Small workshops and labs that assemble instruments and housings drive hundreds of small screws a day by hand. They need a bench-top gantry machine that fetches loose screws and drives them by itself. It has two tables, so that the operator can load one while work goes on at the other. They order it from a catalogue, two people lift it onto a bench, and the operator teaches it the screw positions.

Screws dropped from above must not land on the guides. If power fails, nothing may sink onto the work. Other small screws should need only a change of the pieces that touch them.

The maker builds small bench machines and machines its own metal parts. It has no moulding or casting equipment, and its deburring tumbler takes only small pieces.

| Need | Target or limit |
|---|---|
| Volume | 300 machines a year |
| Reach of the bit | 500 mm across, 300 mm front to back at each table, 100 mm up and down |
| Speed | 800 mm/s level, 300 mm/s upright |
| Payload | 10 kg on each table |
| Work with its fixture | up to 130 mm wide and 200 mm deep; screw faces 15 to 80 mm over the table |
| Screws | M2.5 socket head, ISO 4762, 4 to 12 mm long; 0.5 N m |
| Push on the turning screw | 15 to 50 N |
| Return to a taught point | within 0.1 mm |
| Room, with all that moves, without plugs | 900 mm wide, 700 mm deep, 850 mm high |
| Mass | 60 kg at most |
| Supplies at the bench | 230 V, 350 W; air at 0.4 to 0.6 MPa in 6 mm tube |
| Emergency stop | to ISO 13850 |

**Design reasoning**

**What the loads ask**

A table and its carriage weigh about 1.1 kg, so a full table moves 11.1 kg. With 60 N it gains 60 / 11.1 = 5.4 m/s² and stops from 800 mm/s in 0.8² / (2 × 5.4) = 0.06 m. A run-in at full speed brings ½ × 11.1 × 0.8² = 3.6 J.

**Who moves where**

1. *The tables move front to back and the head moves only across.* A head moving both ways would have to carry the whole bridge, estimated at 17 kg: 60 N would give it 3.5 m/s². Here each table has its own drive, and one can wait at the front while the other works.

2. *The screw presenter stands between the tables.* Since the head never leaves the line y = 282, the pick-up point must lie on it. Two slots in the presenter's plate trim it by 4 mm each way. The tables are 282 mm apart and 140 wide, which leaves the presenter 142 mm.

**The three level axes**

3. *Toothed belts drive them.* A ball screw of 10 mm lead would have to turn at 4,800 rpm for 800 mm/s. A 20-tooth HTD 3M pulley moves 60 mm a turn and needs 800 rpm. Its radius is 9.55 mm, so 60 N takes 0.57 N m from a NEMA 23 stepper that holds 1.2 N m.

4. *The motors sit behind the mounting wall,* under the deck or behind the beam's web. A 56 mm motor would not fit under a table cover that rises 26 mm.

5. *All three share the rail size, blocks, belt anchor, wedge and tensioner.* Two size 12 rails stand 51 mm apart with four blocks. One rail's blocks bear on a milled shoulder, and the other's have 0.3 mm of freedom. Seven belt teeth lie in each anchor, so a peak of 100 N puts 14 N on a tooth.

6. *Covers lie over the rails and the carriages reach round them.* Bellows would take up length at both ends of the travel. Polyurethane buffers stand 2 mm past the travel, 6 mm at a table's front.

**A head that must not drop**

7. *Z has a 12 × 10 ball screw.* With the belt pulley of the other axes, an estimated 2 kg of slide and head would need a 0.19 N m brake. On the screw they turn it with only 20 N × 10 / 2π = 32 N mm, and a spring-applied brake of 120 N mm holds them. A thrust of 150 N takes 150 × 10 / (2π × 0.9) = 265 N mm.

8. *The Z motor is folded behind the housing* and drives the screw by a short belt. On top of the screw it would add its whole length to the height.

**Getting a screw and keeping it straight**

9. *The nozzle picks the screw up by vacuum.* Blowing it through a hose suits the 4 mm screw badly: with its head it is only 6.5 mm long and 4.5 mm across, so it tilts far in a hose with play. The throat is 3.4 mm wide, so 85 kPa holds with up to 0.085 × π/4 × 3.4² = 0.77 N. The screw weighs less than a gram.

10. *Driver and nozzle float separately on one rail.* The nozzle yields on the work while the bit follows the screw. Two springs of 0.64 N/mm, pressed 9 mm when fitted and 29 mm at full travel, give 12 to 37 N. About 7 N of driver weight adds to that.

11. *The screwdriver is bought whole,* with clutch, at up to 1.6 N m and 1,000 rpm.

**A frame from sections**

12. *The long pieces are aluminium 6063-T6 extrusions.* At 300 a year twelve dies replace much milling, and slots, ledges and screw ports come free along the length. Left and right columns share a die, as do the side profiles and the front covers of X and Z. Thick plates and blocks are milled or routed from 6061-T6.

13. *The columns are 35 × 122 mm.* Their 5 and 3 mm walls give about 250,000 mm⁴. Even with no stiffness from the beam's corners, 100 N at beam height sways them 100 × 320³ / (2 × 3 × 70,000 × 250,000) = 0.03 mm.

14. *The beam is an H on its side:* rails before the web, motor and cables behind. A closed tube would resist twist better but would shut the motor and its screws in.

**Power, air and stopping**

15. A 48 V supply feeds the four motors and a 24 V supply the logic. Braking all three level axes at 100 N returns 3 × 100 × 0.8 = 240 W, and the clamp takes 400 W at its peak.

16. The stop button has two channels into a safety relay. The axes brake first. After 0.3 s the relay cuts the mains of the motor supply and screwdriver, and the Z brake closes.

17. Cables rise in the left column, pass through the beam's left end and reach the head through a closed drag chain. They are tied at both its ends. Air takes the same way to an ejector on the Z housing.

**Making**

- Extrusions: sawn, then drilled, routed or milled. The beam's rail seats and motor pilot are routed in one set-up. Exposed ends of pieces too long for the tumbler get their edges broken 0.3 mm on the machine.
- Tray, rear panel and Z flag: laser-cut steel; tray and flag are also folded. Column caps, Y end plates, bearing retainer and Z box floor: laser-cut stainless steel.
- Nozzle and idler axles: turned. Springs: coiled.
- Bought: motors, rails, belts, bearings, ball screw, brake, drag chain, driver, presenter, pendant, supplies, switches, air parts.

**Assembly and service**

1. Build both table axes on the deck. Run the blocks onto the rails before the carriage is screwed to them.
2. Add side profiles, feet and the left column, then the beam with its finished X axis, then the right column.
3. Build the Z unit aside and screw it to the X carriage. Fit chain and lines, then close its cap and cover.
4. Fit the head, then the screwdriver.
5. Slide in the wired tray from the back. Plug it in from both ends and close console and rear panel.
6. Set the presenter with the nozzle down over a screw.

For service, the tray comes out at the back, and so does the presenter once its two screws are out.

**Against the brief**

| Target | Verdict |
|---|---|
| 300 a year | The processes suit it; the hours that a machine takes have to be worked out against the maker's capacity |
| Reach | Met: 500, 2 × 300 and 100 mm between software limits |
| Speed | To be tested: 800 rpm level, 1,800 rpm on Z |
| 10 kg a table | Drive force suffices at 5.4 m/s²; to be tested at full speed |
| Work size | Met: 130 mm wide work passes the presenter's screw heads with over 6 mm; the nozzle rises to 106 mm, 14 mm more than an 80 mm face and a 12 mm screw, and comes down to 6 mm, 9 mm under a 15 mm face; the table's 300 mm travel covers the 200 mm depth |
| M2.5, 0.5 N m | Not shown: the driver gives up to 1.6 N m, but its maker must confirm that the clutch sets down to 0.5 N m, and the presenter's that it takes 4 to 12 mm screws |
| Push 15 to 50 N | Not shown at the upper limit: the controller leaves the driver float's last 3 mm unused, so the bit gives about 18 to 40 N, and the nozzle can add up to 8 N, which makes 48 N; the whole float would bring 52 N. The springs' tolerance and the estimated weight can use up the last 2 N, so the push has to be measured and, if it is too high, more of the float left unused |
| Return within 0.1 mm | To be tested: a full step is 0.3 mm, and 10 N of friction shifts it about 0.015 mm |
| Room | To be checked with the guard; without it about 785 × 613 × 750 mm, with hose, chain loop and cord at their farthest |
| 60 kg | 53 kg estimated without the guard; to be weighed |
| 350 W | To be tested: the supplies' ratings add up to 522 W |
| Air | The regulator works from 0.05 to 0.7 MPa; the suction at 0.4 MPa is to be tested |
| ISO 13850 | Designed for; to be tested |
| Dropped screws | Missed: the covers keep off only a straight fall; one rolling on the deck can pass under a cover's skirt, 14 mm up, and one that bounces can enter the 6 mm slot over the X cover. Before release, brush strips must close both gaps. How they are held has to be worked out, since the X carriage passes 1 mm behind its cover and 2 mm over the cover's edge; their drag on the carriages is to be tested |
| No sinking | Met at rest by the brake, 120 against 32 N mm; the run-on when power fails on the way down is to be tested |
| Other screws | Met at the head by another nozzle and bit; the presenter's notched disc must suit the screw too |

Weak spots that stay open:

- The motors have no encoders, so lost steps show only at homing. Either encoders must be added or a homing interval worked out that catches them in time.
- The open beam can twist under the head; this needs a test.
- Only the controller keeps the head up over the presenter. Its program needs a barred zone there that no wrongly taught point can override.
- The pendant must leave the deck before X runs. It needs a holder out of the head's way, which isn't in the model yet.
- The nozzle springs' hooks see an estimated 960 MPa at full travel and need a life test.

**Hands can still reach the moving tables and head**

The need for a guard is missed. The model still has neither the guard nor the brush strips, and a table passes the presenter's screw heads with under 2 mm. Before release, fixed screens and two interlocked doors at each table must keep hands from all that moves: while the front door is open for loading, the one between table and head stays shut and that table's drive is off, and the other table works on. How they fit into 900 × 700 × 850 mm and the 7 kg left under the mass limit has to be worked out.

design.py (build123d, millimetres) builds the pieces and their assembly, and ends with product, the parts list, where each made piece names the folder of its shop programs. Its other words: bodies: what moves as one, the first standing still; joins: how the copies of a body hold; joints: a tree, each at 0 in the pose drawn; stops: copies that meet at the end of a range; couples: gears, screws, belts and cables; springs: their two ends; cables: drawn only; order: each copy with the way it comes from, and how far; show: about six seconds of the product at work; slings: cloth or cord fast to two bodies; carries: the load of its use; yearly: how many are made in a year; spec: the ratings, loads, sizes and flows of such a product; drives: what moves each axis; tools: tool points with their payload. Part 1 of 6:

FILE: design.py
"""Benchtop screwdriving gantry with two tables: X 500, Y 2 x 300, Z 100, vacuum pickup from a screw presenter."""

import math
from collections import namedtuple

from build123d import *


# ---------------------------------------------------------------- sizes
# Base. y = 0 is the lower front panel.
FOOT_H = 20
BASE_HALF = 310
BASE_H = 135
DECK_Z = FOOT_H + BASE_H
DECK_T, DECK_THREAD = 10, 7.1  # the plate, and the blind threads in its underside
DECK_HALF = 287.5
SIDE_Y0, SIDE_Y1 = 42, 533
SIDE_L = SIDE_Y1 - SIDE_Y0
SIDE_T, SIDE_WALL = 22, 2.5
LEDGE_W, LEDGE_T = 36, 6
FLANGE_W, FLANGE_T = 52, 8
T_SLOT_Z = (20, 122)  # 6 mm T-slots, over the profile's underside
T_SLOT_W, T_SLOT_LIP, T_SLOT_ROOM, T_SLOT_DEEP = 6.2, 3, 11.4, 9.2
SIDE_LINES_Z = (40, 60, 80, 100)
SIDE_PORT_X, SIDE_PORTS_Z = 11, (36, 102)
DECK_SCREW_IN, DECK_SCREWS_Y = 29, (110, 240, 370, 470)
TRAY_SCREW_IN, TRAY_SCREWS_Y = 44, (150, 290, 430)
FOOT_IN, FEET_Y = 33, (72, 503)
CROSS_Y, CROSS_HALF, CROSS_W, CROSS_H, CROSS_T = (190, 262), 272, 25, 40, 4
CROSS_SCREWS_X = (-240, -70, 70, 240)
TRAY_HALF, TRAY_Y0, TRAY_Y1, TRAY_T, TRAY_LIP = 286, 45, 531, 2, 14
TRAY_Z = FOOT_H + FLANGE_T + TRAY_T
REAR_T = 1.5
REAR_Z, FAN_X, INLET_X, REGULATOR_X, AIR_HOLE_X, AIR_Z = 85, 0, 235, -140, -215, 105
EARTH_STUD_X, DECK_EARTH, CONSOLE_EARTH, SIDE_EARTH_Y = 190, (215, 470), (200, 24), 505
SIDE_SOLID_Z, CLIPS_Y, CLIP_RISE, SLEEVE_D = 31, (90, 210, 330, 450), 11, 8  # where the side profile takes dowels and screws
REAR_DECK_SCREWS_X = (-210, -70, 70, 210)
PORT_D, PORT_SLIT, PORT_BOSS = 3.3, 1.6, 4  # extruded screw ports for M4

# Console
CAP_T = 5
CONSOLE_HALF = BASE_HALF - CAP_T
CONSOLE_TOP, CONSOLE_WALL = 157, 3
NOSE_Y, NOSE_Z0, NOSE_Z1, NOSE_UNDER = -20, 92, 131, 80
SLOPE = 33
SLOPE_RUN = (CONSOLE_TOP - NOSE_Z1) / math.tan(math.radians(SLOPE))
CONSOLE_PORTS = ((21, 151), (-14, 113), (6, 26))
CORNER_W, CORNER_Z0, CORNER_Z1, CORNER_SCREWS_Z = 12, 48, 142, (78, 134)
SLOPE_BUTTONS_X, STOP_X, KEYPAD_X = (-147, 99, 145, 237), 192, -2
KEYPAD_W, KEYPAD_H = 100, 36
FRONT_Z, SOCKET_X, RESET_X, BUZZER_X, ROCKER_X = 46, -228, 97, 153, 239
ROCKER_W, ROCKER_H = 28.7, 22
SOCKET_PITCH = 25  # DE-9, IEC 60807-3

# Bridge
COLUMN_W, COLUMN_D, COLUMN_Y, COLUMN_TOP = 35, 122, 400, 508
COLUMN_H = COLUMN_TOP - FOOT_H
COLUMN_INNER, COLUMN_OUTER = 5, 3  # walls
COLUMN_BOLTS_Y = (12.5, 53, 98)
DOWEL_L, DOWEL_OUT = 10, 4  # of the columns and the ball screw's bearing blocks
COLUMN_RIBS_Y, COLUMN_BOSS = (29.5, 107), 3.2
COLUMN_GROOVE_Y, COLUMN_CAP_T = 80, 2
BEAM_H, BEAM_D, BEAM_WALL = 93, 100, 4
BEAM_Z = COLUMN_TOP - BEAM_H / 2
BEAM_SEAT = 37  # from the beam's front to its rails' seats
BEAM_SCREWS_Y, BACK_SCREW_Y, BEAM_PORT_V = (12, 41, 65), 114.5, 41
COVER_W, COVER_T, COVER_WALL, COVER_SCREW_V = 73, 8, 2.5, 14.5
X_COVER_HALF, X_COVER_SCREW_X = 343, 337
LOOM_Y, LOOM_W, LOOM_H, LOOM_Z = 482, 38, 40, 90  # the bridge's cable way
CHAIN_PITCH, CHAIN_H, CHAIN_W, CHAIN_WALL = 19, 18, 35, 2
CHAIN_LOWER, CHAIN_BEND, CHAIN_UPPER, CHAIN_LOOP_X = 24, 7, 10, 193  # links in each run
CHAIN_R = CHAIN_PITCH / (2 * math.sin(math.pi / (2 * CHAIN_BEND)))
CHAIN_Z = COLUMN_TOP + CHAIN_H / 2
CHAIN_FIXED_X, CHAIN_MOVING_X = CHAIN_LOOP_X - CHAIN_LOWER * CHAIN_PITCH, CHAIN_LOOP_X - CHAIN_UPPER * CHAIN_PITCH
CHAIN_SCREW_BACK, CHAIN_SCREW_V = 13, 7
CHAIN_EXIT_X = -299
LANES, TIE_BACK, COMB_UNDER, COMB_TOP = (-8, 0, 8), 5, -6, -4.7  # the tie combs in the chain's end brackets

# Belt axes X, Y1 and Y2, each in its own frame: u along it, v across, s up from the rails' seats
SEAT_DEEP, SEAT_PLAY, FACE_STOCK = 1, 0.1, 0.5  # a rail or block bears on one wall of its milled seat
WALL_BACK = SEAT_DEEP - DECK_T
RAIL_V = 25.5
RAIL_W, RAIL_H, RAIL_PITCH, RAIL_SINK = 12, 8, 25, 4.5  # miniature profile rail, size 12
BLOCK_TOP, BLOCK_W, BLOCK_ACROSS, BLOCK_THREAD = 13, 27, 20, 3.5
SHORT_BLOCK, LONG_BLOCK = (34.7, 15), (45.4, 20)  # length, hole pitch along the rail
BLOCK_U = 30.5
MOTOR_PITCH, MOTOR_PILOT, MOTOR_FLANGE = 47.14, 38.1, 5  # NEMA 23
PULLEY_TEETH, BELT_PITCH, BELT_W = 20, 3, 9  # HTD 3M
PULLEY_R = PULLEY_TEETH * BELT_PITCH / (2 * math.pi)
BELT_IN, BELT_OUT, BELT_TOOTH, TOOTH_D = PULLEY_R - 0.38, PULLEY_R + 0.8, 1.22, 1.7
PULLEY_FLANGE_D, PULLEY_FLANGE_T, PULLEY_FACE, PULLEY_HUB_D, PULLEY_HUB_L = 23, 1.2, 10.3, 16, 7.5
IDLER_FLANGE_D = 22
PULLEY_AT, PULLEY_SCREW_Z = 3.8, 3.75  # over the motor's face; over the hub's end
BELT_OVER_HUB = PULLEY_HUB_L + PULLEY_FLANGE_T + PULLEY_FACE / 2
BELT_S = WALL_BACK + PULLEY_AT + BELT_OVER_HUB
CHANNEL_V, CHANNEL_S = 12.3, 17.2  # the carriages pass over the pulleys
CARRIAGE_L, INNER_SEAT_S, OUTER_SEAT_S, ANCHOR_SEAT_S = 96, 18, 16, 20  # where the screws' heads bear
SWITCH_V, SWITCH_W, SWITCH_PITCH, SWITCH_FOOT = -0.5, 13, 14, 2  # 0.95 clear of the belt's teeth
ANCHOR_TEETH, ANCHOR_SCREW_U, ANCHOR_SCREW_V, ANCHOR_ROOF, ANCHOR_FOOT, FIN_T, FIN_S = 7, 7, 3, 14, 3, 1.5, 7
ANCHOR_L, ANCHOR_V0, ANCHOR_V1, ANCHOR_JAW_V = ANCHOR_TEETH * BELT_PITCH, SWITCH_V - FIN_T / 2, 19, SWITCH_V + SWITCH_W / 2 + 0.5
RAMP_V, RAMP_ANGLE, WEDGE_TOP, WEDGE_SCREW_V, WEDGE_SQUEEZE = 15, 10, 13, 12.7, 0.1
TENSIONER_U0, TENSIONER_U1, TENSIONER_W, TENSIONER_T = -25, 14, 40, 10
TENSION_TRAVEL, TENSIONER_SCREW_U, TENSIONER_SCREW_V, TENSIONER_PIN_U = 6, 4, 13, -12
PIN_D, PIN_TIGHT, JACK_L = 4, 0.03, 12
AXLE_D, AXLE_TIGHT, AXLE_JOURNAL, AXLE_SHOULDER_D, IDLER_RIB = 8, 0.03, 5, 6.5, 1
IDLER_BEARING = (5, 11, 5)  # 685
IDLER_S = BELT_S - IDLER_RIB / 2 - IDLER_BEARING[2]
CLIP_GROOVE, CLIP_T = 3.2, 0.6  # DIN 6799
CLIP_S = IDLER_S + 2 * IDLER_BEARING[2] + IDLER_RIB + 0.1
LARGE_BUFFER, Z_BUFFER = (16, 10), (10, 8)  # diameter, height
X_BUFFER_V, X_BUFFER_S, LEAD_HOLE = 24.5, 22, 10
X_MOTOR_U, Y_MOTOR_U, X_BELT_TEETH, Y_BELT_TEETH = 281, 483, 395, 285
X_TRAVEL, Y_TRAVEL, Z_TRAVEL = 500, 300, 100
HEAD_X = -6

# Tables
Y_AXIS_X, Y_FRONT, Y_REAR = 141, 44, 522
Y_COVER_HALF, Y_COVER_TOP, Y_SKIRT_S, Y_PORT_V, Y_PORT_S = 56, 27, 15, 52, 22
Y_PLATE_T, Y_BLOCK_L, Y_BLOCK_SCREW_V, Y_PLATE_SCREW_V, Y_PLATE_SCREW_S = 2, 25, 33, 42, 6
Y_BUFFER_V, Y_BUFFER_S = 47, 9.5
Y_RISER_V, Y_RISER_T, Y_LEG_S, Y_LEG_T, TABLE_S = 69, 9, 4, 7, 30
TABLE_W, TABLE_L, TABLE_T, TABLE_AHEAD = 140, 180, 8, 6
TABLE_SCREW_U, TABLE_GRID_U, TABLE_GRID_V = 30, 37, 36
TABLE_Y = 140

# Z unit, in its own frame: x = 0 in the middle, y = 0 at the housing's back, z = 0 at its lower end
Z_BACK_Y, Z_FOOT = 384, 324
Z_HALF, Z_DEEP, Z_L, Z_SIDE, Z_WALL = 52, 40, 285, 5.5, 8
Z_TOP_T, Z_BOTTOM_T = 8, 6
Z_CAP_SCREWS_Y, Z_TOP_SCREW_X = (-34, -5), 30
Z_MOUNT_X, X_BULB_V = 42, 43
Z_RAIL_X, Z_RAIL_L, Z_RAIL_Z = 31.5, 175, 139.5
Z_CARRIAGE_Z, Z_CARRIAGE_L, Z_CARRIAGE_FRONT, Z_DOWN = 129, 58, -55, 40
Z_LEG_IN, Z_LEG_OUT = 37.5, 45.5
Z_BUFFER_Y, Z_UPPER_BUFFER_X, Z_LOWER_BUFFER_X = -33, 21, 28
SCREW_Y, SCREW_D, SCREW_LEAD, SCREW_Z0, SCREW_Z1 = -24.5, 12, 10, 38, 232
NUT_D, NUT_L, NUT_FLANGE_D, NUT_FLANGE_T, NUT_FLAT, NUT_PCD = 24, 40, 40, 10, 30, 32
FIXED_BEARING, FLOATING_BEARING = (10, 26, 8), (8, 22, 7)  # 7000 pair and 608
BEARING_LIP, UPPER_HALF, LOWER_HALF, BEARING_SCREW_X, BEARING_DOWEL_X, RETAINER_T = 3, 24, 34, 18, 10.5, 2
LOWER_H, LOWER_RECESS, BRAKE_D, BRAKE_H, BRAKE_EAR_X = 22, 10, 30, 14, 19
BOX_D, BOX_H, BOX_WALL, BOX_REAR, BOX_FLOOR_T = 72, 82, 2.5, 4, 1.5
BOX_PORT_X, BOX_PORTS_Y = 47.5, (4.5, 67.5)
Z_BELT_TEETH, Z_MOTOR_Z, Z_PLATE_T, Z_PLATE_HALF, Z_PLATE_SCREW_X = 60, 260, 8, 30, 20
SLIDER_T, SLIDER_HALF_Y, SLIDER_LOCK_X, SLIDER_LOCK_Y, SLIDER_SLACK, SLIDER_TIGHT, BELT_WAY = 6, 29, 24, 11, 5.5, 1.5, 26
Z_PLATE_Z = Z_MOTOR_Z + SLIDER_T
Z_MOTOR_Y = SCREW_Y + (Z_BELT_TEETH - PULLEY_TEETH) * BELT_PITCH / 2
Z_SWITCH_X, Z_SWITCH_Z, FLAG_T, FLAG_H = -37, 246, 1.5, 32
LUG_HALF, LUG_T, LUG_SCREW_X = 24, 10, 20
CORD_X, AIR_X, CORD_SLOT_Y, CORD_SLOT_L = -24, -39, 49, 34
BRACKET_L, BRACKET_W, BRACKET_H, BRACKET_T = 24, 45, 30, 4
PLUG_PITCH, PLUG_W, PLUG_H = 13, 12, 14  # keyed plugs in a row
Z_PLUGS, Z_PLUGS_Y, Z_PLUGS_Z, VACUUM_LEAD_Y, VACUUM_LEAD_Z = ("brake", "Z home", "Z", "vacuum"), 36, 238, 55, 222
EJECTOR_T, EJECTOR_Y0, EJECTOR_Y1, EJECTOR_H, EJECTOR_SCREWS = 16, -33, 12, 74, ((-20, 222), (-20, 258))

# Head, in its own frame: the origin is on the bit's axis, at the clamp's underside
BIT_Y, CLAMP_Z = 282, 396
PLATE_Y, PLATE_T, PLATE_Z0, PLATE_Z1 = 39, 8, -16, 86
PLATE_SCREW_X, PLATE_SCREWS_Z, PLATE_SPARE_Z = 46, (75, 42), 9
PLATE_ROW_X, PLATE_ROW_TOP, PLATE_ROW_PITCH, PLATE_ROW = 33, 78, 9.5, 10
FLOAT_T, FLOAT_WIDE, FLOAT_NARROW, FLOAT_Z0 = 6, 38, 20, -72
FLOAT_Y = PLATE_Y - FLOAT_T
SLIDE_Y = FLOAT_Y - BLOCK_TOP
FLOAT_TRAVEL = 20
STOP_H, STOP_W, STOP_D, STOP_SCREW_X = 8, 24, 11, 7
CLAMP_HALF, CLAMP_H, CLAMP_CAP, CLAMP_GAP, CLAMP_SCREW_X, CLAMP_BACK = 28.5, 31, 20, 1, 21.5, 27
DRIVER_D, DRIVER_Z0, DRIVER_Z1 = 29.5, -14, 141
DRIVER_BLOCK_Z = 15.65
FLOAT_RAIL_Z0, FLOAT_RAIL_Z1 = FLOAT_Z0 + STOP_H, DRIVER_BLOCK_Z + SHORT_BLOCK[0] / 2 + FLOAT_TRAVEL
NOZZLE_BLOCK_Z = FLOAT_RAIL_Z0 + SHORT_BLOCK[0] / 2
NOZZLE_TRAVEL = DRIVER_BLOCK_Z - NOZZLE_BLOCK_Z - SHORT_BLOCK[0]
ROD_X, ROD_Y, ROD_D, SPRING_BRACKET_T, SPRING_BRACKET_HALF, SPRING_BRACKET_FRONT = 21, 19, 6, 8, 27, 13
FLOAT_SPRING = dict(wire=1, outer=10.5, active_coils=18, free_length=56, fitted_length=PLATE_Z1 - SPRING_BRACKET_T - CLAMP_H)
SLIDE_T, SLIDE_TOP, SLIDE_STEP, SLIDE_Z0, SLIDE_NECK = 5, -30, -63, -109, 14
HOLDER_H, HOLDER_FRONT, HOLDER_SCREW_X = 9, -11, 9
POST_OUT, UPPER_POST, LOWER_POST = 4.5, (SLIDE_Y - SLIDE_T / 2, -34), (FLOAT_Y + FLOAT_T / 2, -68)
POST_SPAN = math.dist(UPPER_POST, LOWER_POST)
NOZZLE_SPRING = dict(wire=0.5, outer=6, active_coils=34, free_length=25.5, fitted_length=round(POST_SPAN - 3, 1))
HOLDER_LIP, HOLDER_LIP_D = 1.5, 5.5  # the nozzle stops on it
NOZZLE_TOP, NOZZLE_TURN = SLIDE_Z0 + HOLDER_H - HOLDER_LIP, -30
NOZZLE_STEPS = ((13, 26.5), (8, 38.5), (6.5, 56.5))  # diameter, and how far it reaches under the top
NOZZLE_MOUTH, NOZZLE_MOUTH_L, NOZZLE_THROAT, NOZZLE_THROAT_L = 4.75, 2.5, 3.4, 8  # the mouth takes an ISO 4762 M2.5 head, 4.32 to 4.68
NOZZLE_BORE, NOZZLE_PORT, NOZZLE_FLAT, GASKET_D, GASKET_T = 4.8, 21.5, 5, 8, 0.5
BUSH_D, BUSH_L, RECESS_D, RECESS_L = 8, 4, 9, 4.2  # the bush floats with the bit, and the vacuum draws it onto the recess's floor
BIT_D, BIT_TOP, BIT_TIP, CHUCK_Z = 4, -36, -153, -54
BIT_NECK_D, BIT_NECK_Z = 2.8, -116  # the vacuum passes its neck

# Presenter and pendant
PRESENTER_X, PRESENTER_Y, PRESENTER_LIFT = 12, 272, 15
PRESENTER_W, PRESENTER_D, PRESENTER_H, PRESENTER_STEP_Y, PRESENTER_STEP_H = 112, 194, 125, 69, 59
PRESENTER_FEET = [(x, y) for x in (-40, 40) for y in (35, 170)]
PRESENTER_PLATE_X, PRESENTER_PLATE_Y = (-76, 50), (25, 180)
PRESENTER_SLOTS, PRESENTER_TRIM = ((-66, 40), (-66, 165)), 4  # the pick-up point is trimmed under the nozzle, each way in y
PENDANT_AT, PENDANT_TURN = (-256, 328), 33
PENDANT_W, PENDANT_H, PENDANT_T, PENDANT_GRIP, PENDANT_NECK = 132, 227, 26, 95, 134

# Electrics on the tray, x and y
MOTOR_SUPPLY_AT, LOGIC_SUPPLY_AT, SHUNT_AT, STRIP_AT, EARTH_AT = (140, 430), (-130, 430), (-16, 420), (110, 508), (186, 510)
EARTH_WAYS, EARTH_PITCH, EARTH_H = ("left", "logic supply", "motor supply", "power unit", "deck", "rear", "console", "right", "inlet"), 6.5, 9
TRAY_PLUGS, TRAY_PLUGS_AT = ("cord", "X", "Z", "Y1", "Y2"), (-78, 518)
DRIVERS_AT = {"X": (-165, 270), "Z": (-65, 270), "Y1": (35, 270), "Y2": (135, 270)}
POWER_UNIT_AT, RELAY_AT, VALVE_AT, BOARD_AT = (220, 270), (100, 130), (-248, 350), (-100, 125)
BOARD_W, BOARD_D, BOARD_T, BOARD_LIFT, BOARD_INSET = 190, 110, 1.6, 10, 5
BOARD_PLUGS = {  # keyed sockets, from the board's middle
    "X driver": (-72, 46), "Z driver": (-55, 46), "Y1 driver": (-38, 46), "Y2 driver": (-21, 46), "fan": (14, 46), "screwdriver": (29, 46), "presenter": (45, 46), "24 V": (72, 45),
    "X home": (-86, 30), "Z home": (-86, 15), "vacuum": (-86, 0), "Y1 home": (-86, -15), "Y2 home": (-86, -30),
    "buttons": (-68, -46), "pendant": (-38, -46), "keypad": (-18, -46), "brake": (20, -46), "valve": (34, -46), "buzzer": (48, -46), "stop": (86, -28), "relay": (86, -14),
}

# ---------------------------------------------------------------- features
UP, DOWN, LEFT, RIGHT, FRONT, BACK = (0, 0, 1), (0, 0, -1), (-1, 0, 0), (1, 0, 0), (0, -1, 0), (0, 1, 0)
BOTH = (-1, 1)
STANDING = (Align.CENTER, Align.CENTER, Align.MIN)
PITCH = {3: 0.5, 4: 0.7, 5: 0.8, 6: 1}
CLEARANCE = {3: 3.4, 4: 4.5, 5: 5.5, 6: 6.6}
COUNTERBORE = {3: 6, 4: 8, 5: 9.5}
COUNTERSINK = {3: 6.72, 4: 8.96}  # ISO 10642
LEAD_IN = 0.4
EDGE_BREAK, DIE_R = 0.3, 0.5  # on the cut edges and the extruded corners that a hand meets

DRILL_POINT = 0.3  # a 118 degree drill's tip, in diameters
Holes = namedtuple("Holes", "kind way points d depth through head sink short", defaults=(True, None, 0, False))  # way: out of the face they start in
Pocket = namedtuple("Pocket", "place w h r depth through", defaults=(True,))  # a rounded rectangle, down from its place


def tapped(m, way, points, depth, through=False, short=False):
    return Holes("tap", way, points, m, depth, through, short=short)


def clear(m, way, points, depth, head=0, sunk=False):
    return Holes("drill", way, points, CLEARANCE[m], depth, True, (COUNTERBORE[m], head) if head else None, COUNTERSINK[m] if sunk else 0)


def drilled(d, way, points, depth, through=True):
    return Holes("drill", way, points, d, depth, through)


def deburred(holes):
    return holes._replace(sink=holes.d + 2 * EDGE_BREAK)


def reamed(d, way, points, depth, through=True):
    return Holes("ream", way, points, d, depth, through, None, d + 2 * LEAD_IN)


def bored(d, way, points, depth, through=True):
    return Holes("bore", way, points, d, depth, through, None, d + 2 * LEAD_IN)


def core_depth(holes):
    """A blind thread's core hole runs on under the tap; a short one, close under a face, only as far as the tap needs."""
    return holes.depth + (1.5 if holes.short else 2) * PITCH[holes.d]


def facing(point, way, along=None):
    """A place whose z points along way."""
    return Plane(point, x_dir=along or (BACK if abs(way[0]) > 0.9 else RIGHT), z_dir=way).location


def moved(holes, place):
    way = (place * Location(holes.way)).position - place.position
    return holes._replace(way=tuple(round(c, 6) for c in way), points=[tuple((place * Location(p)).position) for p in holes.points])


def grid(xs, ys, zs):
    return [(x, y, z) for x in xs for y in ys for z in zs]


def pair(size, about=0):
    return (about - size, about + size)


def shape(corners):
    """A sketch through corners (a, b) or (a, b, radius)."""
    with BuildSketch() as flat:
        with BuildLine():
            Polyline(*[c[:2] for c in corners], close=True)
        make_face()
        for radius in {c[2] for c in corners if len(c) > 2 and c[2]}:
            spots = [Vector(c[:2]) for c in corners if c[2:] == (radius,)]
            fillet([v for v in flat.vertices() if any((Vector(v) - s).length < 1e-6 for s in spots)], radius)
    return flat.sketch


def symmetric(half):
    return [*half, *[(-c[0], *c[1:]) for c in half[::-1]]]


def frame(a0, a1, b0, b1, r=0):
    return [(a0, b0, r), (a1, b0, r), (a1, b1, r), (a0, b1, r)]


def prism(sketch, plane, length, mode=Mode.ADD):
    extrude(plane * sketch, amount=length, dir=plane.z_dir, mode=mode)


def slab(xs, ys, zs, mode=Mode.ADD):
    with Locations((sum(xs) / 2, sum(ys) / 2, sum(zs) / 2)):
        Box(abs(xs[1] - xs[0]), abs(ys[1] - ys[0]), abs(zs[1] - zs[0]), mode=mode)


def pegs(d, length, way, points, mode=Mode.ADD):
    with Locations(*[facing(p, way) for p in points]):
        Cylinder(d / 2, length, align=STANDING, mode=mode)


def turned(corners):
    """A solid of revolution about z from corners (r, z)."""
    with BuildPart() as body:
        revolve(Plane.XZ * shape(corners), Axis.Z)
    return body.part


def drill(*patterns, pointed=False):
    for h in patterns:
        r = h.d / 2
        if h.head:
            mouth = [(h.head[0] / 2, 0), (h.head[0] / 2, -h.head[1]), (r, -h.head[1])]
        else:
            mouth = [(h.sink / 2, 0), (r, r - h.sink / 2)] if h.sink else [(r, 0)]
        end = [(r, -h.depth)]
        if h.kind == "tap" and not h.through:
            end += [((h.d - PITCH[h.d]) / 2, -h.depth), ((h.d - PITCH[h.d]) / 2, -core_depth(h))]
        if h.kind == "ream" and not h.through:
            end += [(r - 0.1, -h.depth)]
        tip = DRILL_POINT * 2 * end[-1][0] * (pointed or h.kind == "ream" and not h.through)
        cutter = turned([(0, 0), *mouth, *end, (0, end[-1][1] - tip)])
        with Locations(*[facing(p, h.way) for p in h.points]):
            add(cutter, mode=Mode.SUBTRACT)


def rounded(w, h, r):
    with BuildSketch() as flat:
        if w == h == 2 * r:
            Circle(r)
        elif min(w, h) <= 2 * r:
            SlotOverall(max(w, h), min(w, h), rotation=90 * (h > w))
        else:
            RectangleRounded(w, h, r) if r else Rectangle(w, h)
    return flat.sketch


def sink(*pockets):
    for p in pockets:
        prism(rounded(p.w, p.h, p.r), Plane(p.place), -p.depth, Mode.SUBTRACT)


def ports(spots, d=PORT_D, boss=PORT_BOSS, slit=PORT_SLIT):
    """Screw ports in a section: (a, b, the angle toward which the slit opens)."""
    with Locations(*[s[:2] for s in spots]):
        Circle(boss)
        Circle(d / 2, mode=Mode.SUBTRACT)
    with Locations(*[Location((a, b, 0), turn) for a, b, turn in spots]):
        Rectangle(boss + 0.2, slit, align=(Align.MIN, Align.CENTER), mode=Mode.SUBTRACT)


def lines(spots, width=1.2):
    """Fine vee lines along a profile's face."""
    with Locations(*spots):
        RegularPolygon(width / 2, 4, mode=Mode.SUBTRACT)


def end_faces(part, axis):
    faces = part.faces().sort_by(axis)
    return faces[0], faces[-1]


def break_edges(wires):
    chamfer([edge for wire in wires for edge in wire.edges()], EDGE_BREAK)


def bent_section(corners, t, r):
    """The section of a bent sheet from the corners of its middle line."""
    with BuildSketch() as flat:
        with BuildLine():
            FilletPolyline(*corners, radius=r + t / 2)
        trace(line_width=t)
    return flat.sketch


# ---------------------------------------------------------------- belt axes
BeltAxis = namedtuple("BeltAxis", "frame carriage home travel idler motor rail_u rail_l rail_screws")
belt_centres = lambda teeth: (teeth - PULLEY_TEETH) * BELT_PITCH / 2
Y_LAYOUT = (TABLE_Y, 135, Y_TRAVEL, Y_MOTOR_U - belt_centres(Y_BELT_TEETH), Y_MOTOR_U, 283, 422, range(83, 484, 2 * RAIL_PITCH))
AXES = {
    "Y1": BeltAxis(Location((-Y_AXIS_X, 0, DECK_Z - SEAT_DEEP), (0, 0, 90)), *Y_LAYOUT),
    "Y2": BeltAxis(Location((Y_AXIS_X, 0, DECK_Z - SEAT_DEEP), (0, 0, 90)), *Y_LAYOUT),
    "X": BeltAxis(Location((0, COLUMN_Y + BEAM_SEAT, BEAM_Z), (90, 0, 0)), HEAD_X, -X_TRAVEL / 2, X_TRAVEL, X_MOTOR_U - belt_centres(X_BELT_TEETH), X_MOTOR_U, 0, 612, range(-275, 276, 2 * RAIL_PITCH)),
}
Y_BLOCKS_U = (Y_FRONT + Y_PLATE_T, Y_REAR - Y_PLATE_T)
SWITCH_LEAD_U = 30


def axis_holes(a):
    """What a belt axis needs in the wall that carries it."""
    return {
        "rail": tapped(3, UP, grid(a.rail_screws, pair(RAIL_V), [0]), -WALL_BACK, True),
        "motor": tapped(4, UP, grid(pair(MOTOR_PITCH / 2, a.motor), pair(MOTOR_PITCH / 2), [SEAT_DEEP]), DECK_T, True),
        "pilot": Holes("bore", UP, [(a.motor, 0, SEAT_DEEP)], MOTOR_PILOT + 0.1, DECK_T),
        "switch": tapped(3, UP, grid(pair(SWITCH_PITCH / 2, a.home), [SWITCH_V], [SEAT_DEEP]), DECK_T, True),
        "lead": drilled(LEAD_HOLE, UP, [(a.home + SWITCH_LEAD_U, SWITCH_V, SEAT_DEEP)], DECK_T),
        "tensioner": tapped(4, UP, grid([a.idler + TENSIONER_SCREW_U], pair(TENSIONER_SCREW_V), [SEAT_DEEP]), DECK_T, True),
        "pin": reamed(PIN_D - PIN_TIGHT, UP, [(a.idler + TENSIONER_PIN_U, 0, SEAT_DEEP)], DECK_T),
    }


def axis_pockets(a, over):
    seats = [Pocket(Location((a.rail_u, v + SEAT_PLAY / 2, SEAT_DEEP)), a.rail_l + over, RAIL_W + SEAT_PLAY, 3.5, SEAT_DEEP, False) for v in pair(RAIL_V)]
    return [*seats, Pocket(Location((a.idler, 0, SEAT_DEEP)), AXLE_D + 1 + TENSION_TRAVEL, AXLE_D + 1, (AXLE_D + 1) / 2, DECK_T)]


BLOCK_HOLES_U = [u + du for u in pair(BLOCK_U) for du in pair(SHORT_BLOCK[1] / 2)]
CARRIAGE_UNDER, FREE_SIDE = BLOCK_TOP - SEAT_DEEP, 0.3
CARRIAGE_FLOOR = [(CHANNEL_V, CHANNEL_S, 0.5), (CHANNEL_V, CARRIAGE_UNDER)]
CARRIAGE_SEAT = Pocket(facing((0, FREE_SIDE / 2, CARRIAGE_UNDER), DOWN), CARRIAGE_L + 14, 2 * RAIL_V + BLOCK_W + FREE_SIDE, 0, SEAT_DEEP, False)  # one rail's blocks bear on its shoulder, the others find their rail
ANCHOR_ROOM = Pocket(facing((0, (ANCHOR_V0 + ANCHOR_V1) / 2, BLOCK_TOP), DOWN), ANCHOR_L + 3, ANCHOR_V1 - ANCHOR_V0 + 6, 3, CHANNEL_S - BLOCK_TOP, False)


def carriage_holes(inner_top, outer_top):
    seat = lambda top, s, under, points: clear(3, UP, [(u, v, top) for u, v in points], top - under, top - s)
    return {
        "inner": seat(inner_top, INNER_SEAT_S, BLOCK_TOP, [(u, v) for u in BLOCK_HOLES_U for v in pair(RAIL_V - BLOCK_ACROSS / 2)]),
        "outer": seat(outer_top, OUTER_SEAT_S, BLOCK_TOP, [(u, v) for u in BLOCK_HOLES_U for v in pair(RAIL_V + BLOCK_ACROSS / 2)]),
        "anchor": seat(inner_top, ANCHOR_SEAT_S, CHANNEL_S, [(u, ANCHOR_SCREW_V) for u in pair(ANCHOR_SCREW_U)]),
        "wedge": drilled(6.5, UP, [(0, WEDGE_SCREW_V, inner_top)], inner_top - CHANNEL_S),
    }


def ramp_v(s):
    return RAMP_V + (ANCHOR_ROOF - s) * math.tan(math.radians(RAMP_ANGLE))


ANCHOR_OUTLINE = frame(*pair(ANCHOR_L / 2), ANCHOR_V0, ANCHOR_V1)
ANCHOR_DEEP, ANCHOR_GAP = ANCHOR_ROOF - ANCHOR_FOOT, ANCHOR_JAW_V - ANCHOR_V0 - FIN_T
ANCHOR_HOLES = {
    "screws": tapped(3, UP, grid(pair(ANCHOR_SCREW_U), [ANCHOR_SCREW_V], [CHANNEL_S]), CHANNEL_S - ANCHOR_ROOF, True),
    "wedge": clear(3, UP, [(0, WEDGE_SCREW_V, CHANNEL_S)], CHANNEL_S - ANCHOR_ROOF),
    "teeth": drilled(TOOTH_D, DOWN, [((k - ANCHOR_TEETH // 2) * BELT_PITCH, BELT_IN - BELT_TOOTH + TOOTH_D / 2, ANCHOR_FOOT) for k in range(ANCHOR_TEETH)], ANCHOR_DEEP, False),
}
ANCHOR_POCKETS = [
    Pocket(facing((0, ANCHOR_JAW_V - 8, ANCHOR_FOOT), DOWN), ANCHOR_L + 14, 16, 0, FIN_S - ANCHOR_FOOT, False),
    Pocket(facing((0, ANCHOR_JAW_V - ANCHOR_GAP / 2, ANCHOR_FOOT), DOWN), ANCHOR_L + 14, ANCHOR_GAP, 0, ANCHOR_DEEP, False),
    Pocket(facing((0, (BELT_IN + RAMP_V) / 2, ANCHOR_FOOT), DOWN), ANCHOR_L + 14, RAMP_V - BELT_IN, 0, ANCHOR_DEEP, False),
]
WEDGE_PLANE = Plane.YZ.offset(-ANCHOR_L / 2)


def make_belt_anchor():
    """Seven teeth of the belt lie in its jaw, opposite the wedge's ramp; its fin is the home switch's flag."""
    with BuildPart() as anchor:
        prism(shape(ANCHOR_OUTLINE), Plane.XY.offset(ANCHOR_FOOT), CHANNEL_S - ANCHOR_FOOT)
        sink(*ANCHOR_POCKETS)
        prism(shape([(RAMP_V, ANCHOR_ROOF), (RAMP_V, ANCHOR_FOOT), (ramp_v(ANCHOR_FOOT), ANCHOR_FOOT)]), WEDGE_PLANE, ANCHOR_L, Mode.SUBTRACT)
        drill(*ANCHOR_HOLES.values())
    return anchor.part


WEDGE_FACE = BELT_OUT - WEDGE_SQUEEZE
WEDGE_SECTION = [(WEDGE_FACE, ANCHOR_FOOT), (ramp_v(ANCHOR_FOOT), ANCHOR_FOOT), (ramp_v(WEDGE_TOP), WEDGE_TOP), (WEDGE_FACE, WEDGE_TOP)]
WEDGE_HOLE = tapped(3, UP, [(0, WEDGE_SCREW_V, WEDGE_TOP)], WEDGE_TOP - ANCHOR_FOOT, True)


def make_belt_wedge():
    """Its screw, at 0.2 N m, draws it up the anchor's ramp, and it squeezes the belt's teeth into the jaw."""
    with BuildPart() as wedge:
        prism(shape(WEDGE_SECTION), WEDGE_PLANE, ANCHOR_L)
        drill(WEDGE_HOLE)
    return wedge.part


TENSIONER_OUTLINE = frame(TENSIONER_U0, TENSIONER_U1, *pair(TENSIONER_W / 2), 2)
TENSIONER_HOLES = {
    "axle": reamed(AXLE_D, UP, [(0, 0, 0)], TENSIONER_T),
    "jack": tapped(4, LEFT, [(TENSIONER_U0, 0, -TENSIONER_T / 2)], TENSIONER_PIN_U - TENSIONER_U0 - 4, True),
}
TENSIONER_POCKETS = [Pocket(Location((u, v, 0)), w + TENSION_TRAVEL, w, w / 2, TENSIONER_T)
                     for u, v, w in ((TENSIONER_PIN_U, 0, 4.2), (TENSIONER_SCREW_U, -TENSIONER_SCREW_V, 4.5), (TENSIONER_SCREW_U, TENSIONER_SCREW_V, 4.5))]


def make_tensioner():
    with BuildPart() as block:
        prism(shape(TENSIONER_OUTLINE), Plane.XY, -TENSIONER_T)
        sink(*TENSIONER_POCKETS)
        drill(*TENSIONER_HOLES.values())
    return block.part


AXLE_Z0, AXLE_Z1 = WALL_BACK - TENSIONER_T, CLIP_S + 1.8
AXLE_PROFILE = [((AXLE_D + AXLE_TIGHT) / 2 - 0.5, AXLE_Z0), ((AXLE_D + AXLE_TIGHT) / 2, AXLE_Z0 + 0.5), ((AXLE_D + AXLE_TIGHT) / 2, 0), (AXLE_SHOULDER_D / 2, (AXLE_D - AXLE_SHOULDER_D) / 2),
                (AXLE_SHOULDER_D / 2, IDLER_S), (AXLE_JOURNAL / 2, IDLER_S), (AXLE_JOURNAL / 2, AXLE_Z1 - 0.4), (AXLE_JOURNAL / 2 - 0.4, AXLE_Z1)]
CLIP_GROOVE_W = 0.7


def make_idler_axle():
    with BuildPart() as axle:
        add(turned([(0, AXLE_Z0), *AXLE_PROFILE, (0, AXLE_Z1)]))
        add(turned(frame(CLIP_GROOVE / 2, AXLE_D, CLIP_S, CLIP_S + CLIP_GROOVE_W)), mode=Mode.SUBTRACT)
    return axle.part


# ---------------------------------------------------------------- base
def side_section(hand):
    """x = 0 is the outer face; hand is 1 on the right and -1 on the left."""
    top, ledge = BASE_H, BASE_H - DECK_T
    outer = [(0, 0, 1), (FLANGE_W, 0, 0.5), (FLANGE_W, FLANGE_T, 0.5), (SIDE_T, FLANGE_T, 1), (SIDE_T, ledge - LEDGE_T, 1), (LEDGE_W, ledge - LEDGE_T, 0.5), (LEDGE_W, ledge, 0.5),
             (SIDE_T, ledge), (SIDE_T, top - 3), (SIDE_T - 2, top - 3), (SIDE_T - 2, top, 0.5), (0, top, 1)]
    middle = sum(SIDE_PORTS_Z) / 2
    cells = [frame(SIDE_WALL, SIDE_T - SIDE_WALL, z0, z1, 1) for z0, z1 in ((SIDE_PORTS_Z[0] + 1.5, middle - 1.5), (middle + 1.5, SIDE_PORTS_Z[1] - 1.5))]
    cells += [frame(SIDE_WALL, SIDE_T - SIDE_WALL, z0, z1, 1) for z0, z1 in ((3, 11.5), (106.5, 113.5))]
    cells += [frame(T_SLOT_DEEP + 3, SIDE_T - 3, z - T_SLOT_ROOM / 2, z + T_SLOT_ROOM / 2, 1) for z in T_SLOT_Z]
    for z in T_SLOT_Z:
        cells += [frame(-1, T_SLOT_LIP + 1, *pair(T_SLOT_W / 2, z)), frame(T_SLOT_LIP, T_SLOT_DEEP, *pair(T_SLOT_ROOM / 2, z))]
    turn = lambda corners: shape([(-hand * c[0], *c[1:]) for c in corners])
    with BuildSketch() as section:
        add(turn(outer))
        add([turn(cell) for cell in cells], mode=Mode.SUBTRACT)
        ports([(-hand * SIDE_PORT_X, z, way) for z, way in zip(SIDE_PORTS_Z, (90, -90))])
        lines([(0, z) for z in SIDE_LINES_Z])
    return section.sketch


SIDE_PLANE = Plane.XZ.offset(-SIDE_L)


def side_holes(hand):
    along = lambda inset, ys, z: grid([-hand * inset], [y - SIDE_Y0 for y in ys], [z])
    return {
        "deck": clear(4, DOWN, along(DECK_SCREW_IN, DECK_SCREWS_Y, BASE_H - DECK_T - LEDGE_T), LEDGE_T),
        "access": drilled(8.5, DOWN, along(DECK_SCREW_IN, DECK_SCREWS_Y, 0), FLANGE_T),
        "tray": clear(4, DOWN, along(TRAY_SCREW_IN, TRAY_SCREWS_Y, 0), FLANGE_T),
        "feet": tapped(6, DOWN, along(FOOT_IN, FEET_Y, 0), FLANGE_T, True),
        "front": tapped(4, FRONT, grid([-hand * SIDE_PORT_X], [0], SIDE_PORTS_Z), 12),
        "rear": tapped(4, BACK, grid([-hand * SIDE_PORT_X], [SIDE_L], SIDE_PORTS_Z), 12),
        "dowels": reamed(PIN_D - PIN_TIGHT, (hand, 0, 0), along(0, [COLUMN_Y + y for y in COLUMN_BOLTS_Y[::2]], SIDE_SOLID_Z), DOWEL_L - DOWEL_OUT + 1, False),
        "earth": tapped(4, (-hand, 0, 0), along(SIDE_T, [SIDE_EARTH_Y], SIDE_SOLID_Z), 7.1),
        **({"clips": tapped(4, LEFT, along(SIDE_T, CLIPS_Y, SIDE_SOLID_Z), 7.1)} if hand > 0 else {}),
    }


SIDE_LOOM = Pocket(facing((0, LOOM_Y - SIDE_Y0, LOOM_Z - FOOT_H), LEFT), LOOM_W, LOOM_H, 10, SIDE_T)


def side_profile(hand):
    with BuildPart() as side:
        prism(side_section(hand), SIDE_PLANE, SIDE_L)
        drill(*side_holes(hand).values())
        if hand < 0:
            sink(SIDE_LOOM)
    return side.part


def make_right_side_profile():
    return side_profile(1)


def make_left_side_profile():
    return side_profile(-1)


DECK_PLACE = Location((0, 0, DECK_Z))
DECK_OUTLINE = frame(*pair(DECK_HALF), SIDE_Y0 + 0.5, SIDE_Y1)
ON_DECK = {name: DECK_PLACE.inverse() * AXES[name].frame for name in ("Y1", "Y2")}
DECK_HOLES = {
    **{f"{name} {what}": moved(holes, place) for name, place in ON_DECK.items() for what, holes in axis_holes(AXES[name]).items()},
    "end blocks": tapped(4, UP, grid([x + v for x in pair(Y_AXIS_X) for v in pair(Y_BLOCK_SCREW_V)], (Y_BLOCKS_U[0] + Y_BLOCK_L / 2, Y_BLOCKS_U[1] - Y_BLOCK_L / 2), [0]), DECK_T, True),
    "presenter": tapped(5, UP, [(PRESENTER_X + x, PRESENTER_Y + y, 0) for x, y in PRESENTER_SLOTS], DECK_T, True),
    "presenter lead": drilled(LEAD_HOLE, UP, [(PRESENTER_X + 30, PRESENTER_Y + PRESENTER_D + 24, 0)], DECK_T),
    "sides": tapped(4, DOWN, grid(pair(BASE_HALF - DECK_SCREW_IN), DECK_SCREWS_Y, [-DECK_T]), DECK_THREAD, short=True),
    "cross members": tapped(4, DOWN, grid(CROSS_SCREWS_X, [y + CROSS_W / 2 + 2 for y in CROSS_Y], [-DECK_T]), DECK_THREAD, short=True),
    "earth": tapped(4, DOWN, [(*DECK_EARTH, -DECK_T)], DECK_THREAD, short=True),
    "rear": tapped(4, BACK, grid(REAR_DECK_SCREWS_X, [SIDE_Y1], [-DECK_T / 2]), 10),
}
DECK_POCKETS = [p._replace(place=place * p.place) for name, place in ON_DECK.items() for p in axis_pockets(AXES[name], 8)]


def make_deck():
    with BuildPart() as deck:
        prism(shape(DECK_OUTLINE), Plane.XY, -DECK_T)
        sink(*DECK_POCKETS)
        drill(*DECK_HOLES.values())
    return deck.part


PRESENTER_PLATE_OUTLINE = frame(*PRESENTER_PLATE_X, *PRESENTER_PLATE_Y, 3)
PRESENTER_PLATE_HOLES = clear(3, DOWN, [(x, y, -PRESENTER_LIFT) for x, y in PRESENTER_FEET], PRESENTER_LIFT, 8)
PRESENTER_PLATE_SLOTS = [Pocket(Location((x, y, 0)), CLEARANCE[5], CLEARANCE[5] + 2 * PRESENTER_TRIM, CLEARANCE[5] / 2, PRESENTER_LIFT) for x, y in PRESENTER_SLOTS]


def make_presenter_plate():
    """Two screws from above hold it on the deck; the presenter comes off with it."""
    with BuildPart() as plate:
        prism(shape(PRESENTER_PLATE_OUTLINE), Plane.XY, -PRESENTER_LIFT)
        sink(*PRESENTER_PLATE_SLOTS)
        drill(PRESENTER_PLATE_HOLES)
    return plate.part


def angle_section(w, h, t):
    return shape([(0, 0), (w, 0), (w, -t), (t, -t), (t, -h), (0, -h)])


CROSS_HOLES = clear(4, UP, grid(CROSS_SCREWS_X, [CROSS_W / 2 + 2], [0]), CROSS_T)


def make_cross_member():
    with BuildPart() as member:
        prism(angle_section(CROSS_W, CROSS_H, CROSS_T), Plane.YZ.offset(-CROSS_HALF), 2 * CROSS_HALF)
        drill(CROSS_HOLES)
    return member.part


CONSOLE_OUTLINE = [(SIDE_Y0, FOOT_H), (SIDE_Y0, CONSOLE_TOP), (NOSE_Y + SLOPE_RUN, CONSOLE_TOP, 6), (NOSE_Y, NOSE_Z1, 6), (NOSE_Y, NOSE_Z0, 9), (0, NOSE_UNDER, 9), (0, FOOT_H, 3.5)]


def on_slope(x):
    return Location((x, NOSE_Y + SLOPE_RUN / 2, (NOSE_Z1 + CONSOLE_TOP) / 2), (SLOPE, 0, 0))


def on_front(x):
    return facing((x, 0, FRONT_Z), FRONT)


def console_section():
    skin = shape(CONSOLE_OUTLINE)
    with BuildSketch() as section:
        add(skin)
        add(offset(skin, -CONSOLE_WALL, mode=Mode.PRIVATE), mode=Mode.SUBTRACT)
        add(shape(frame(SIDE_Y0 - 5, SIDE_Y0 + 1, FOOT_H + 8, CONSOLE_TOP - 12)), mode=Mode.SUBTRACT)
        ports([(y, z, turn) for (y, z), turn in zip(CONSOLE_PORTS, (-80, 0, 45))])
    return section.sketch


def round_hole(place, d, depth):
    return Pocket(place, d, d, d / 2, depth)


SLOPE_CUTS = [*[round_hole(on_slope(x), 19.2, CONSOLE_WALL) for x in SLOPE_BUTTONS_X], round_hole(on_slope(STOP_X), 16.2, CONSOLE_WALL),
              Pocket(on_slope(KEYPAD_X), KEYPAD_W - 10, KEYPAD_H - 10, 3, CONSOLE_WALL)]
FRONT_CUTS = [round_hole(on_front(RESET_X), 19.2, CONSOLE_WALL), round_hole(on_front(BUZZER_X), 16.2, CONSOLE_WALL),
              Pocket(on_front(SOCKET_X), 19.6, 11.4, 2, CONSOLE_WALL), Pocket(on_front(ROCKER_X), ROCKER_W, ROCKER_H, 1.5, CONSOLE_WALL)]
ROCKER_RECESS = Pocket(facing((ROCKER_X, CONSOLE_WALL, FRONT_Z), BACK), 38, 28, 5, 1.5, False)  # thins the wall for its snaps
CONSOLE_HOLES = {
    "rocker corners": drilled(3, FRONT, grid(pair(ROCKER_W / 2 - 1, ROCKER_X), [0], pair(ROCKER_H / 2 - 1, FRONT_Z)), CONSOLE_WALL),  # reliefs under the rim
    "earth": clear(4, DOWN, [(*CONSOLE_EARTH, FOOT_H)], CONSOLE_WALL, sunk=True),
    "socket": tapped(3, FRONT, grid(pair(SOCKET_PITCH / 2, SOCKET_X), [0], [FRONT_Z]), CONSOLE_WALL, True),
    **{hand: tapped(4, (hand, 0, 0), [(hand * CONSOLE_HALF, y, z) for y, z in CONSOLE_PORTS], 12) for hand in BOTH},
}


def make_console():
    with BuildPart() as console:
        prism(console_section(), Plane.YZ.offset(-CONSOLE_HALF), 2 * CONSOLE_HALF)
        sink(*SLOPE_CUTS, *FRONT_CUTS, ROCKER_RECESS)
        drill(*CONSOLE_HOLES.values())
    return console.part


def console_cap_holes(hand):
    spots = [*CONSOLE_PORTS, *[(SIDE_Y0 - CORNER_W / 2, z) for z in CORNER_SCREWS_Z]]
    return clear(4, (hand, 0, 0), [(hand * CAP_T / 2, y, z) for y, z in spots], CAP_T, sunk=True)


def console_cap(hand):
    with BuildPart() as cap:
        prism(shape(CONSOLE_OUTLINE), Plane.YZ.offset(-CAP_T / 2), CAP_T)
        drill(console_cap_holes(hand))
    return cap.part


def make_right_console_cap():
    return console_cap(1)


def make_left_console_cap():
    return console_cap(-1)


CORNER_HOLES = {
    "side": clear(4, FRONT, grid([0], [-CORNER_W / 2], [FOOT_H + z for z in SIDE_PORTS_Z]), CORNER_W),
    "cap": tapped(4, RIGHT, grid([CORNER_W / 2], [0], CORNER_SCREWS_Z), CORNER_W, True),
}


def make_corner_block():
    with BuildPart() as block:
        slab(pair(CORNER_W / 2), pair(CORNER_W / 2), (CORNER_Z0, CORNER_Z1))
        drill(*CORNER_HOLES.values())
    return block.part


def about(centre, offsets):
    return [(centre[0] + x, centre[1] + y) for x, y in offsets]


TRAY_R = 2
DRIVER_EARS, RELAY_EARS, VALVE_EARS, STRIP_EARS = ((0, -56), (0, 56)), ((-30, 0), (30, 0)), ((-6, -8), (6, 8)), ((-20, 0), (20, 0))
SHUNT_EARS, EARTH_EARS, PLUG_EARS = ((0, -41), (0, 41)), ((-35, 0), (35, 0)), ((-37, 0), (37, 0))
BOARD_HOLES = [(x, y) for x in (BOARD_INSET - BOARD_W / 2, 0, BOARD_W / 2 - BOARD_INSET) for y in pair(BOARD_D / 2 - BOARD_INSET)]
CLINCH = {3: (4.2, 6.3, 1.5), 4: (5.4, 7.9, 2)}  # self-clinching nuts: hole, body, height
clinched = lambda m, points: drilled(CLINCH[m][0], UP, points, TRAY_T)
on_tray = lambda spots: [(x, y, 0) for x, y in spots]

TRAY_HOLES = {
    "sides": clinched(4, grid(pair(BASE_HALF - TRAY_SCREW_IN), TRAY_SCREWS_Y, [0])),
    "drivers": clinched(4, on_tray([p for at in (*DRIVERS_AT.values(), POWER_UNIT_AT) for p in about(at, DRIVER_EARS)] + about(RELAY_AT, RELAY_EARS) + about(SHUNT_AT, SHUNT_EARS))),
    "earth": clinched(4, on_tray(about(EARTH_AT, EARTH_EARS))),
    "plugs": clinched(3, on_tray(about(TRAY_PLUGS_AT, PLUG_EARS))),
    "board": clinched(3, on_tray(about(BOARD_AT, BOARD_HOLES))),
    "valve": clinched(3, on_tray(about(VALVE_AT, VALVE_EARS))),
    "strip": clinched(3, on_tray(about(STRIP_AT, STRIP_EARS))),
    "motor supply": clear(4, UP, on_tray(about(MOTOR_SUPPLY_AT, [(x, y) for x in pair(75) for y in pair(25)])), TRAY_T),
    "logic supply": clear(3, UP, on_tray(about(LOGIC_SUPPLY_AT, [(x, y) for x in pair(52.5) for y in pair(38.5)])), TRAY_T),
}
TRAY_VENTS = [Pocket(Location((x, 110, 0)), 4, 70, 2, TRAY_T) for x in range(160, 241, 10)]


def tray_section():
    y0, y1, low, high = TRAY_Y0 + TRAY_T / 2, TRAY_Y1 - TRAY_T / 2, -TRAY_T / 2, TRAY_LIP - TRAY_T
    return bent_section([(y0, high), (y0, low), (y1, low), (y1, high)], TRAY_T, TRAY_R)


def make_tray():
    """Slides in from the back with the electrics wired on it, and is plugged in at its two ends; z = 0 is its top."""
    with BuildPart() as tray:
        prism(tray_section(), Plane.YZ.offset(-TRAY_HALF), 2 * TRAY_HALF)
        sink(*TRAY_VENTS)
        break_edges(end_faces(tray, Axis.Z)[0].inner_wires())
        break_edges(face.outer_wire() for face in end_faces(tray, Axis.X))
        drill(*TRAY_HOLES.values())
    return tray.part


REAR_PLACE = Location((0, SIDE_Y1 + REAR_T, 0), (90, 0, 0))
REAR_OUTLINE = frame(*pair(BASE_HALF), FOOT_H, DECK_Z, 2)
REAR_HOLES = {
    "frame": clear(4, DOWN, grid(pair(BASE_HALF - SIDE_PORT_X), [FOOT_H + z for z in SIDE_PORTS_Z], [0]) + grid(REAR_DECK_SCREWS_X, [DECK_Z - DECK_T / 2], [0]), REAR_T),
    "fan": clear(4, DOWN, grid(pair(35.75, FAN_X), pair(35.75, REAR_Z), [0]), REAR_T),
    "inlet": clear(3, DOWN, grid(pair(20, INLET_X), [REAR_Z], [0]), REAR_T),
    "regulator": clear(4, UP, grid(pair(12, REGULATOR_X), [AIR_Z], [REAR_T]), REAR_T),
    "earth": clear(4, DOWN, [(EARTH_STUD_X, REAR_Z, 0)], REAR_T),
    "air": drilled(12, DOWN, [(AIR_HOLE_X, AIR_Z, 0)], REAR_T),
}
INLET_CUT = Pocket(Location((INLET_X, REAR_Z, REAR_T)), 27.7, 32.2, 1, REAR_T)
FAN_SLOTS = [Pocket(Location((FAN_X + x, REAR_Z, REAR_T)), 4, round(2 * math.sqrt(38 ** 2 - x * x)), 2, REAR_T) for x in range(-30, 31, 6)]


def make_rear_panel():
    """z = 0 is its outside."""
    with BuildPart() as panel:
        prism(shape(REAR_OUTLINE), Plane.XY, REAR_T)
        sink(*FAN_SLOTS)
        outside, inside = end_faces(panel, Axis.Z)
        break_edges([*outside.wires(), inside.outer_wire()])
        sink(INLET_CUT)
        drill(*REAR_HOLES.values())
    return panel.part


# ---------------------------------------------------------------- tables
Y_PLATE_S = 22.5
Y_RISER_MID = Y_RISER_V - Y_RISER_T / 2
Y_CARRIAGE_HOLES = {**carriage_holes(Y_PLATE_S, Y_PLATE_S), "table": tapped(4, UP, grid(pair(TABLE_SCREW_U), pair(Y_RISER_MID), [TABLE_S]), 10)}


def y_carriage_section(stock=0):
    """Its legs pass under the cover's skirts and rise outside them."""
    inner, leg, top = Y_RISER_V - Y_RISER_T, Y_LEG_S + Y_LEG_T, TABLE_S + stock
    return shape(symmetric([*CARRIAGE_FLOOR, (41, CARRIAGE_UNDER, 1), (41, Y_LEG_S, 3), (Y_RISER_V, Y_LEG_S, 1), (Y_RISER_V, top), (inner, top), (inner, leg, 1), (47.5, leg, 1), (47.5, Y_PLATE_S, 2)]))


def make_y_carriage():
    with BuildPart() as carriage:
        prism(y_carriage_section(), Plane.YZ.offset(-CARRIAGE_L / 2), CARRIAGE_L)
        sink(CARRIAGE_SEAT, ANCHOR_ROOM)
        drill(*Y_CARRIAGE_HOLES.values())
    return carriage.part


TABLE_OUTLINE = frame(*pair(TABLE_L / 2, -TABLE_AHEAD), *pair(TABLE_W / 2), 3)
TABLE_HOLES = {
    "screws": clear(4, UP, grid(pair(TABLE_SCREW_U), pair(Y_RISER_MID), [TABLE_T]), TABLE_T, 4.3),
    "grid": tapped(4, UP, grid([k * TABLE_GRID_U for k in range(-2, 3)], [(k - 1.5) * TABLE_GRID_V for k in range(4)], [TABLE_T]), TABLE_T, True),
    "dowels": reamed(4, UP, grid(pair(1.5 * TABLE_GRID_U), [0], [TABLE_T]), TABLE_T),  # for the work's fixture
}


def make_table():
    with BuildPart() as table:
        prism(shape(TABLE_OUTLINE), Plane.XY, TABLE_T)
        break_edges(face.outer_wire() for face in end_faces(table, Axis.Z))
        drill(*TABLE_HOLES.values())
    return table.part


Y_COVER_L = Y_BLOCKS_U[1] - Y_BLOCKS_U[0]
Y_COVER_HOLES = [tapped(3, (end, 0, 0), grid([end * Y_COVER_L / 2], pair(Y_PORT_V), [Y_PORT_S]), 8) for end in BOTH]


def y_cover_section():
    inner, under = Y_COVER_HALF - COVER_WALL, Y_COVER_TOP - COVER_WALL
    with BuildSketch() as section:
        add(shape(symmetric([(inner, under), (inner, Y_SKIRT_S), (Y_COVER_HALF, Y_SKIRT_S), (Y_COVER_HALF, Y_COVER_TOP, 1)])))
        ports([(-Y_PORT_V, Y_PORT_S, -45), (Y_PORT_V, Y_PORT_S, -135)], 2.5, 3.4, 1.3)
    return section.sketch


def make_y_cover():
    with BuildPart() as cover:
        prism(y_cover_section(), Plane.YZ.offset(-Y_COVER_L / 2), Y_COVER_L)
        drill(*Y_COVER_HOLES)
    return cover.part


Y_BLOCK_HALF = Y_COVER_HALF - 0.5
Y_BLOCK_OUTLINE = frame(0, Y_BLOCK_L, *pair(Y_BLOCK_HALF))
Y_BLOCK_HOLES = {
    "deck": clear(4, UP, grid([Y_BLOCK_L / 2], pair(Y_BLOCK_SCREW_V), [Y_SKIRT_S]), Y_SKIRT_S - SEAT_DEEP, 6),
    "plate": tapped(3, LEFT, grid([0], pair(Y_PLATE_SCREW_V), [Y_PLATE_SCREW_S]), 7),
    "buffer": tapped(4, RIGHT, grid([Y_BLOCK_L], pair(Y_BUFFER_V), [Y_BUFFER_S]), 7),
}


def make_y_end_block():
    with BuildPart() as block:
        prism(shape(Y_BLOCK_OUTLINE), Plane.XY.offset(SEAT_DEEP), Y_SKIRT_S - SEAT_DEEP)
        drill(*Y_BLOCK_HOLES.values())
    return block.part


Y_PLATE_OUTLINE = frame(*pair(Y_COVER_HALF), SEAT_DEEP + 0.3, Y_COVER_TOP, 1)
Y_PLATE_HOLES = clear(3, UP, grid(pair(Y_PORT_V), [Y_PORT_S], [Y_PLATE_T]) + grid(pair(Y_PLATE_SCREW_V), [Y_PLATE_SCREW_S], [Y_PLATE_T]), Y_PLATE_T)


def make_y_end_plate():
    with BuildPart() as plate:
        prism(shape(Y_PLATE_OUTLINE), Plane.XY, Y_PLATE_T)
        drill(Y_PLATE_HOLES)
    return plate.part


# ---------------------------------------------------------------- bridge
def handed(corners, hand):
    return shape([(hand * c[0], *c[1:]) for c in corners[::hand]])


def column_cells(hand):
    """The three hollows, between the ribs and the bosses of the cap's screw ports."""
    edges = (5, COLUMN_RIBS_Y[0] - 1.5, COLUMN_RIBS_Y[0] + 1.5, COLUMN_RIBS_Y[1] - 1.25, COLUMN_RIBS_Y[1] + 1.25, COLUMN_D - 3)
    with BuildSketch() as cells:
        add([handed(frame(COLUMN_INNER, COLUMN_W - COLUMN_OUTER, y0, y1, 0.5), hand) for y0, y1 in zip(edges[::2], edges[1::2])])
        with Locations(*[(hand * COLUMN_W / 2, y) for y in COLUMN_RIBS_Y]):
            Circle(COLUMN_BOSS, mode=Mode.SUBTRACT)
    return cells.faces()


def column_section(hand):
    """x = 0 is the inner face, y = 0 the front."""
    with BuildSketch() as section:
        add(handed(frame(0, COLUMN_W, 0, COLUMN_D, 1.5), hand))
        add(column_cells(hand), mode=Mode.SUBTRACT)
        ports([(hand * COLUMN_W / 2, y, turn) for y, turn in zip(COLUMN_RIBS_Y, (90, -90))], 2.5, COLUMN_BOSS, 1.3)
        lines([(hand * COLUMN_W, COLUMN_GROOVE_Y), (0, 22), (0, COLUMN_D - 22)], 2)
    return section.sketch
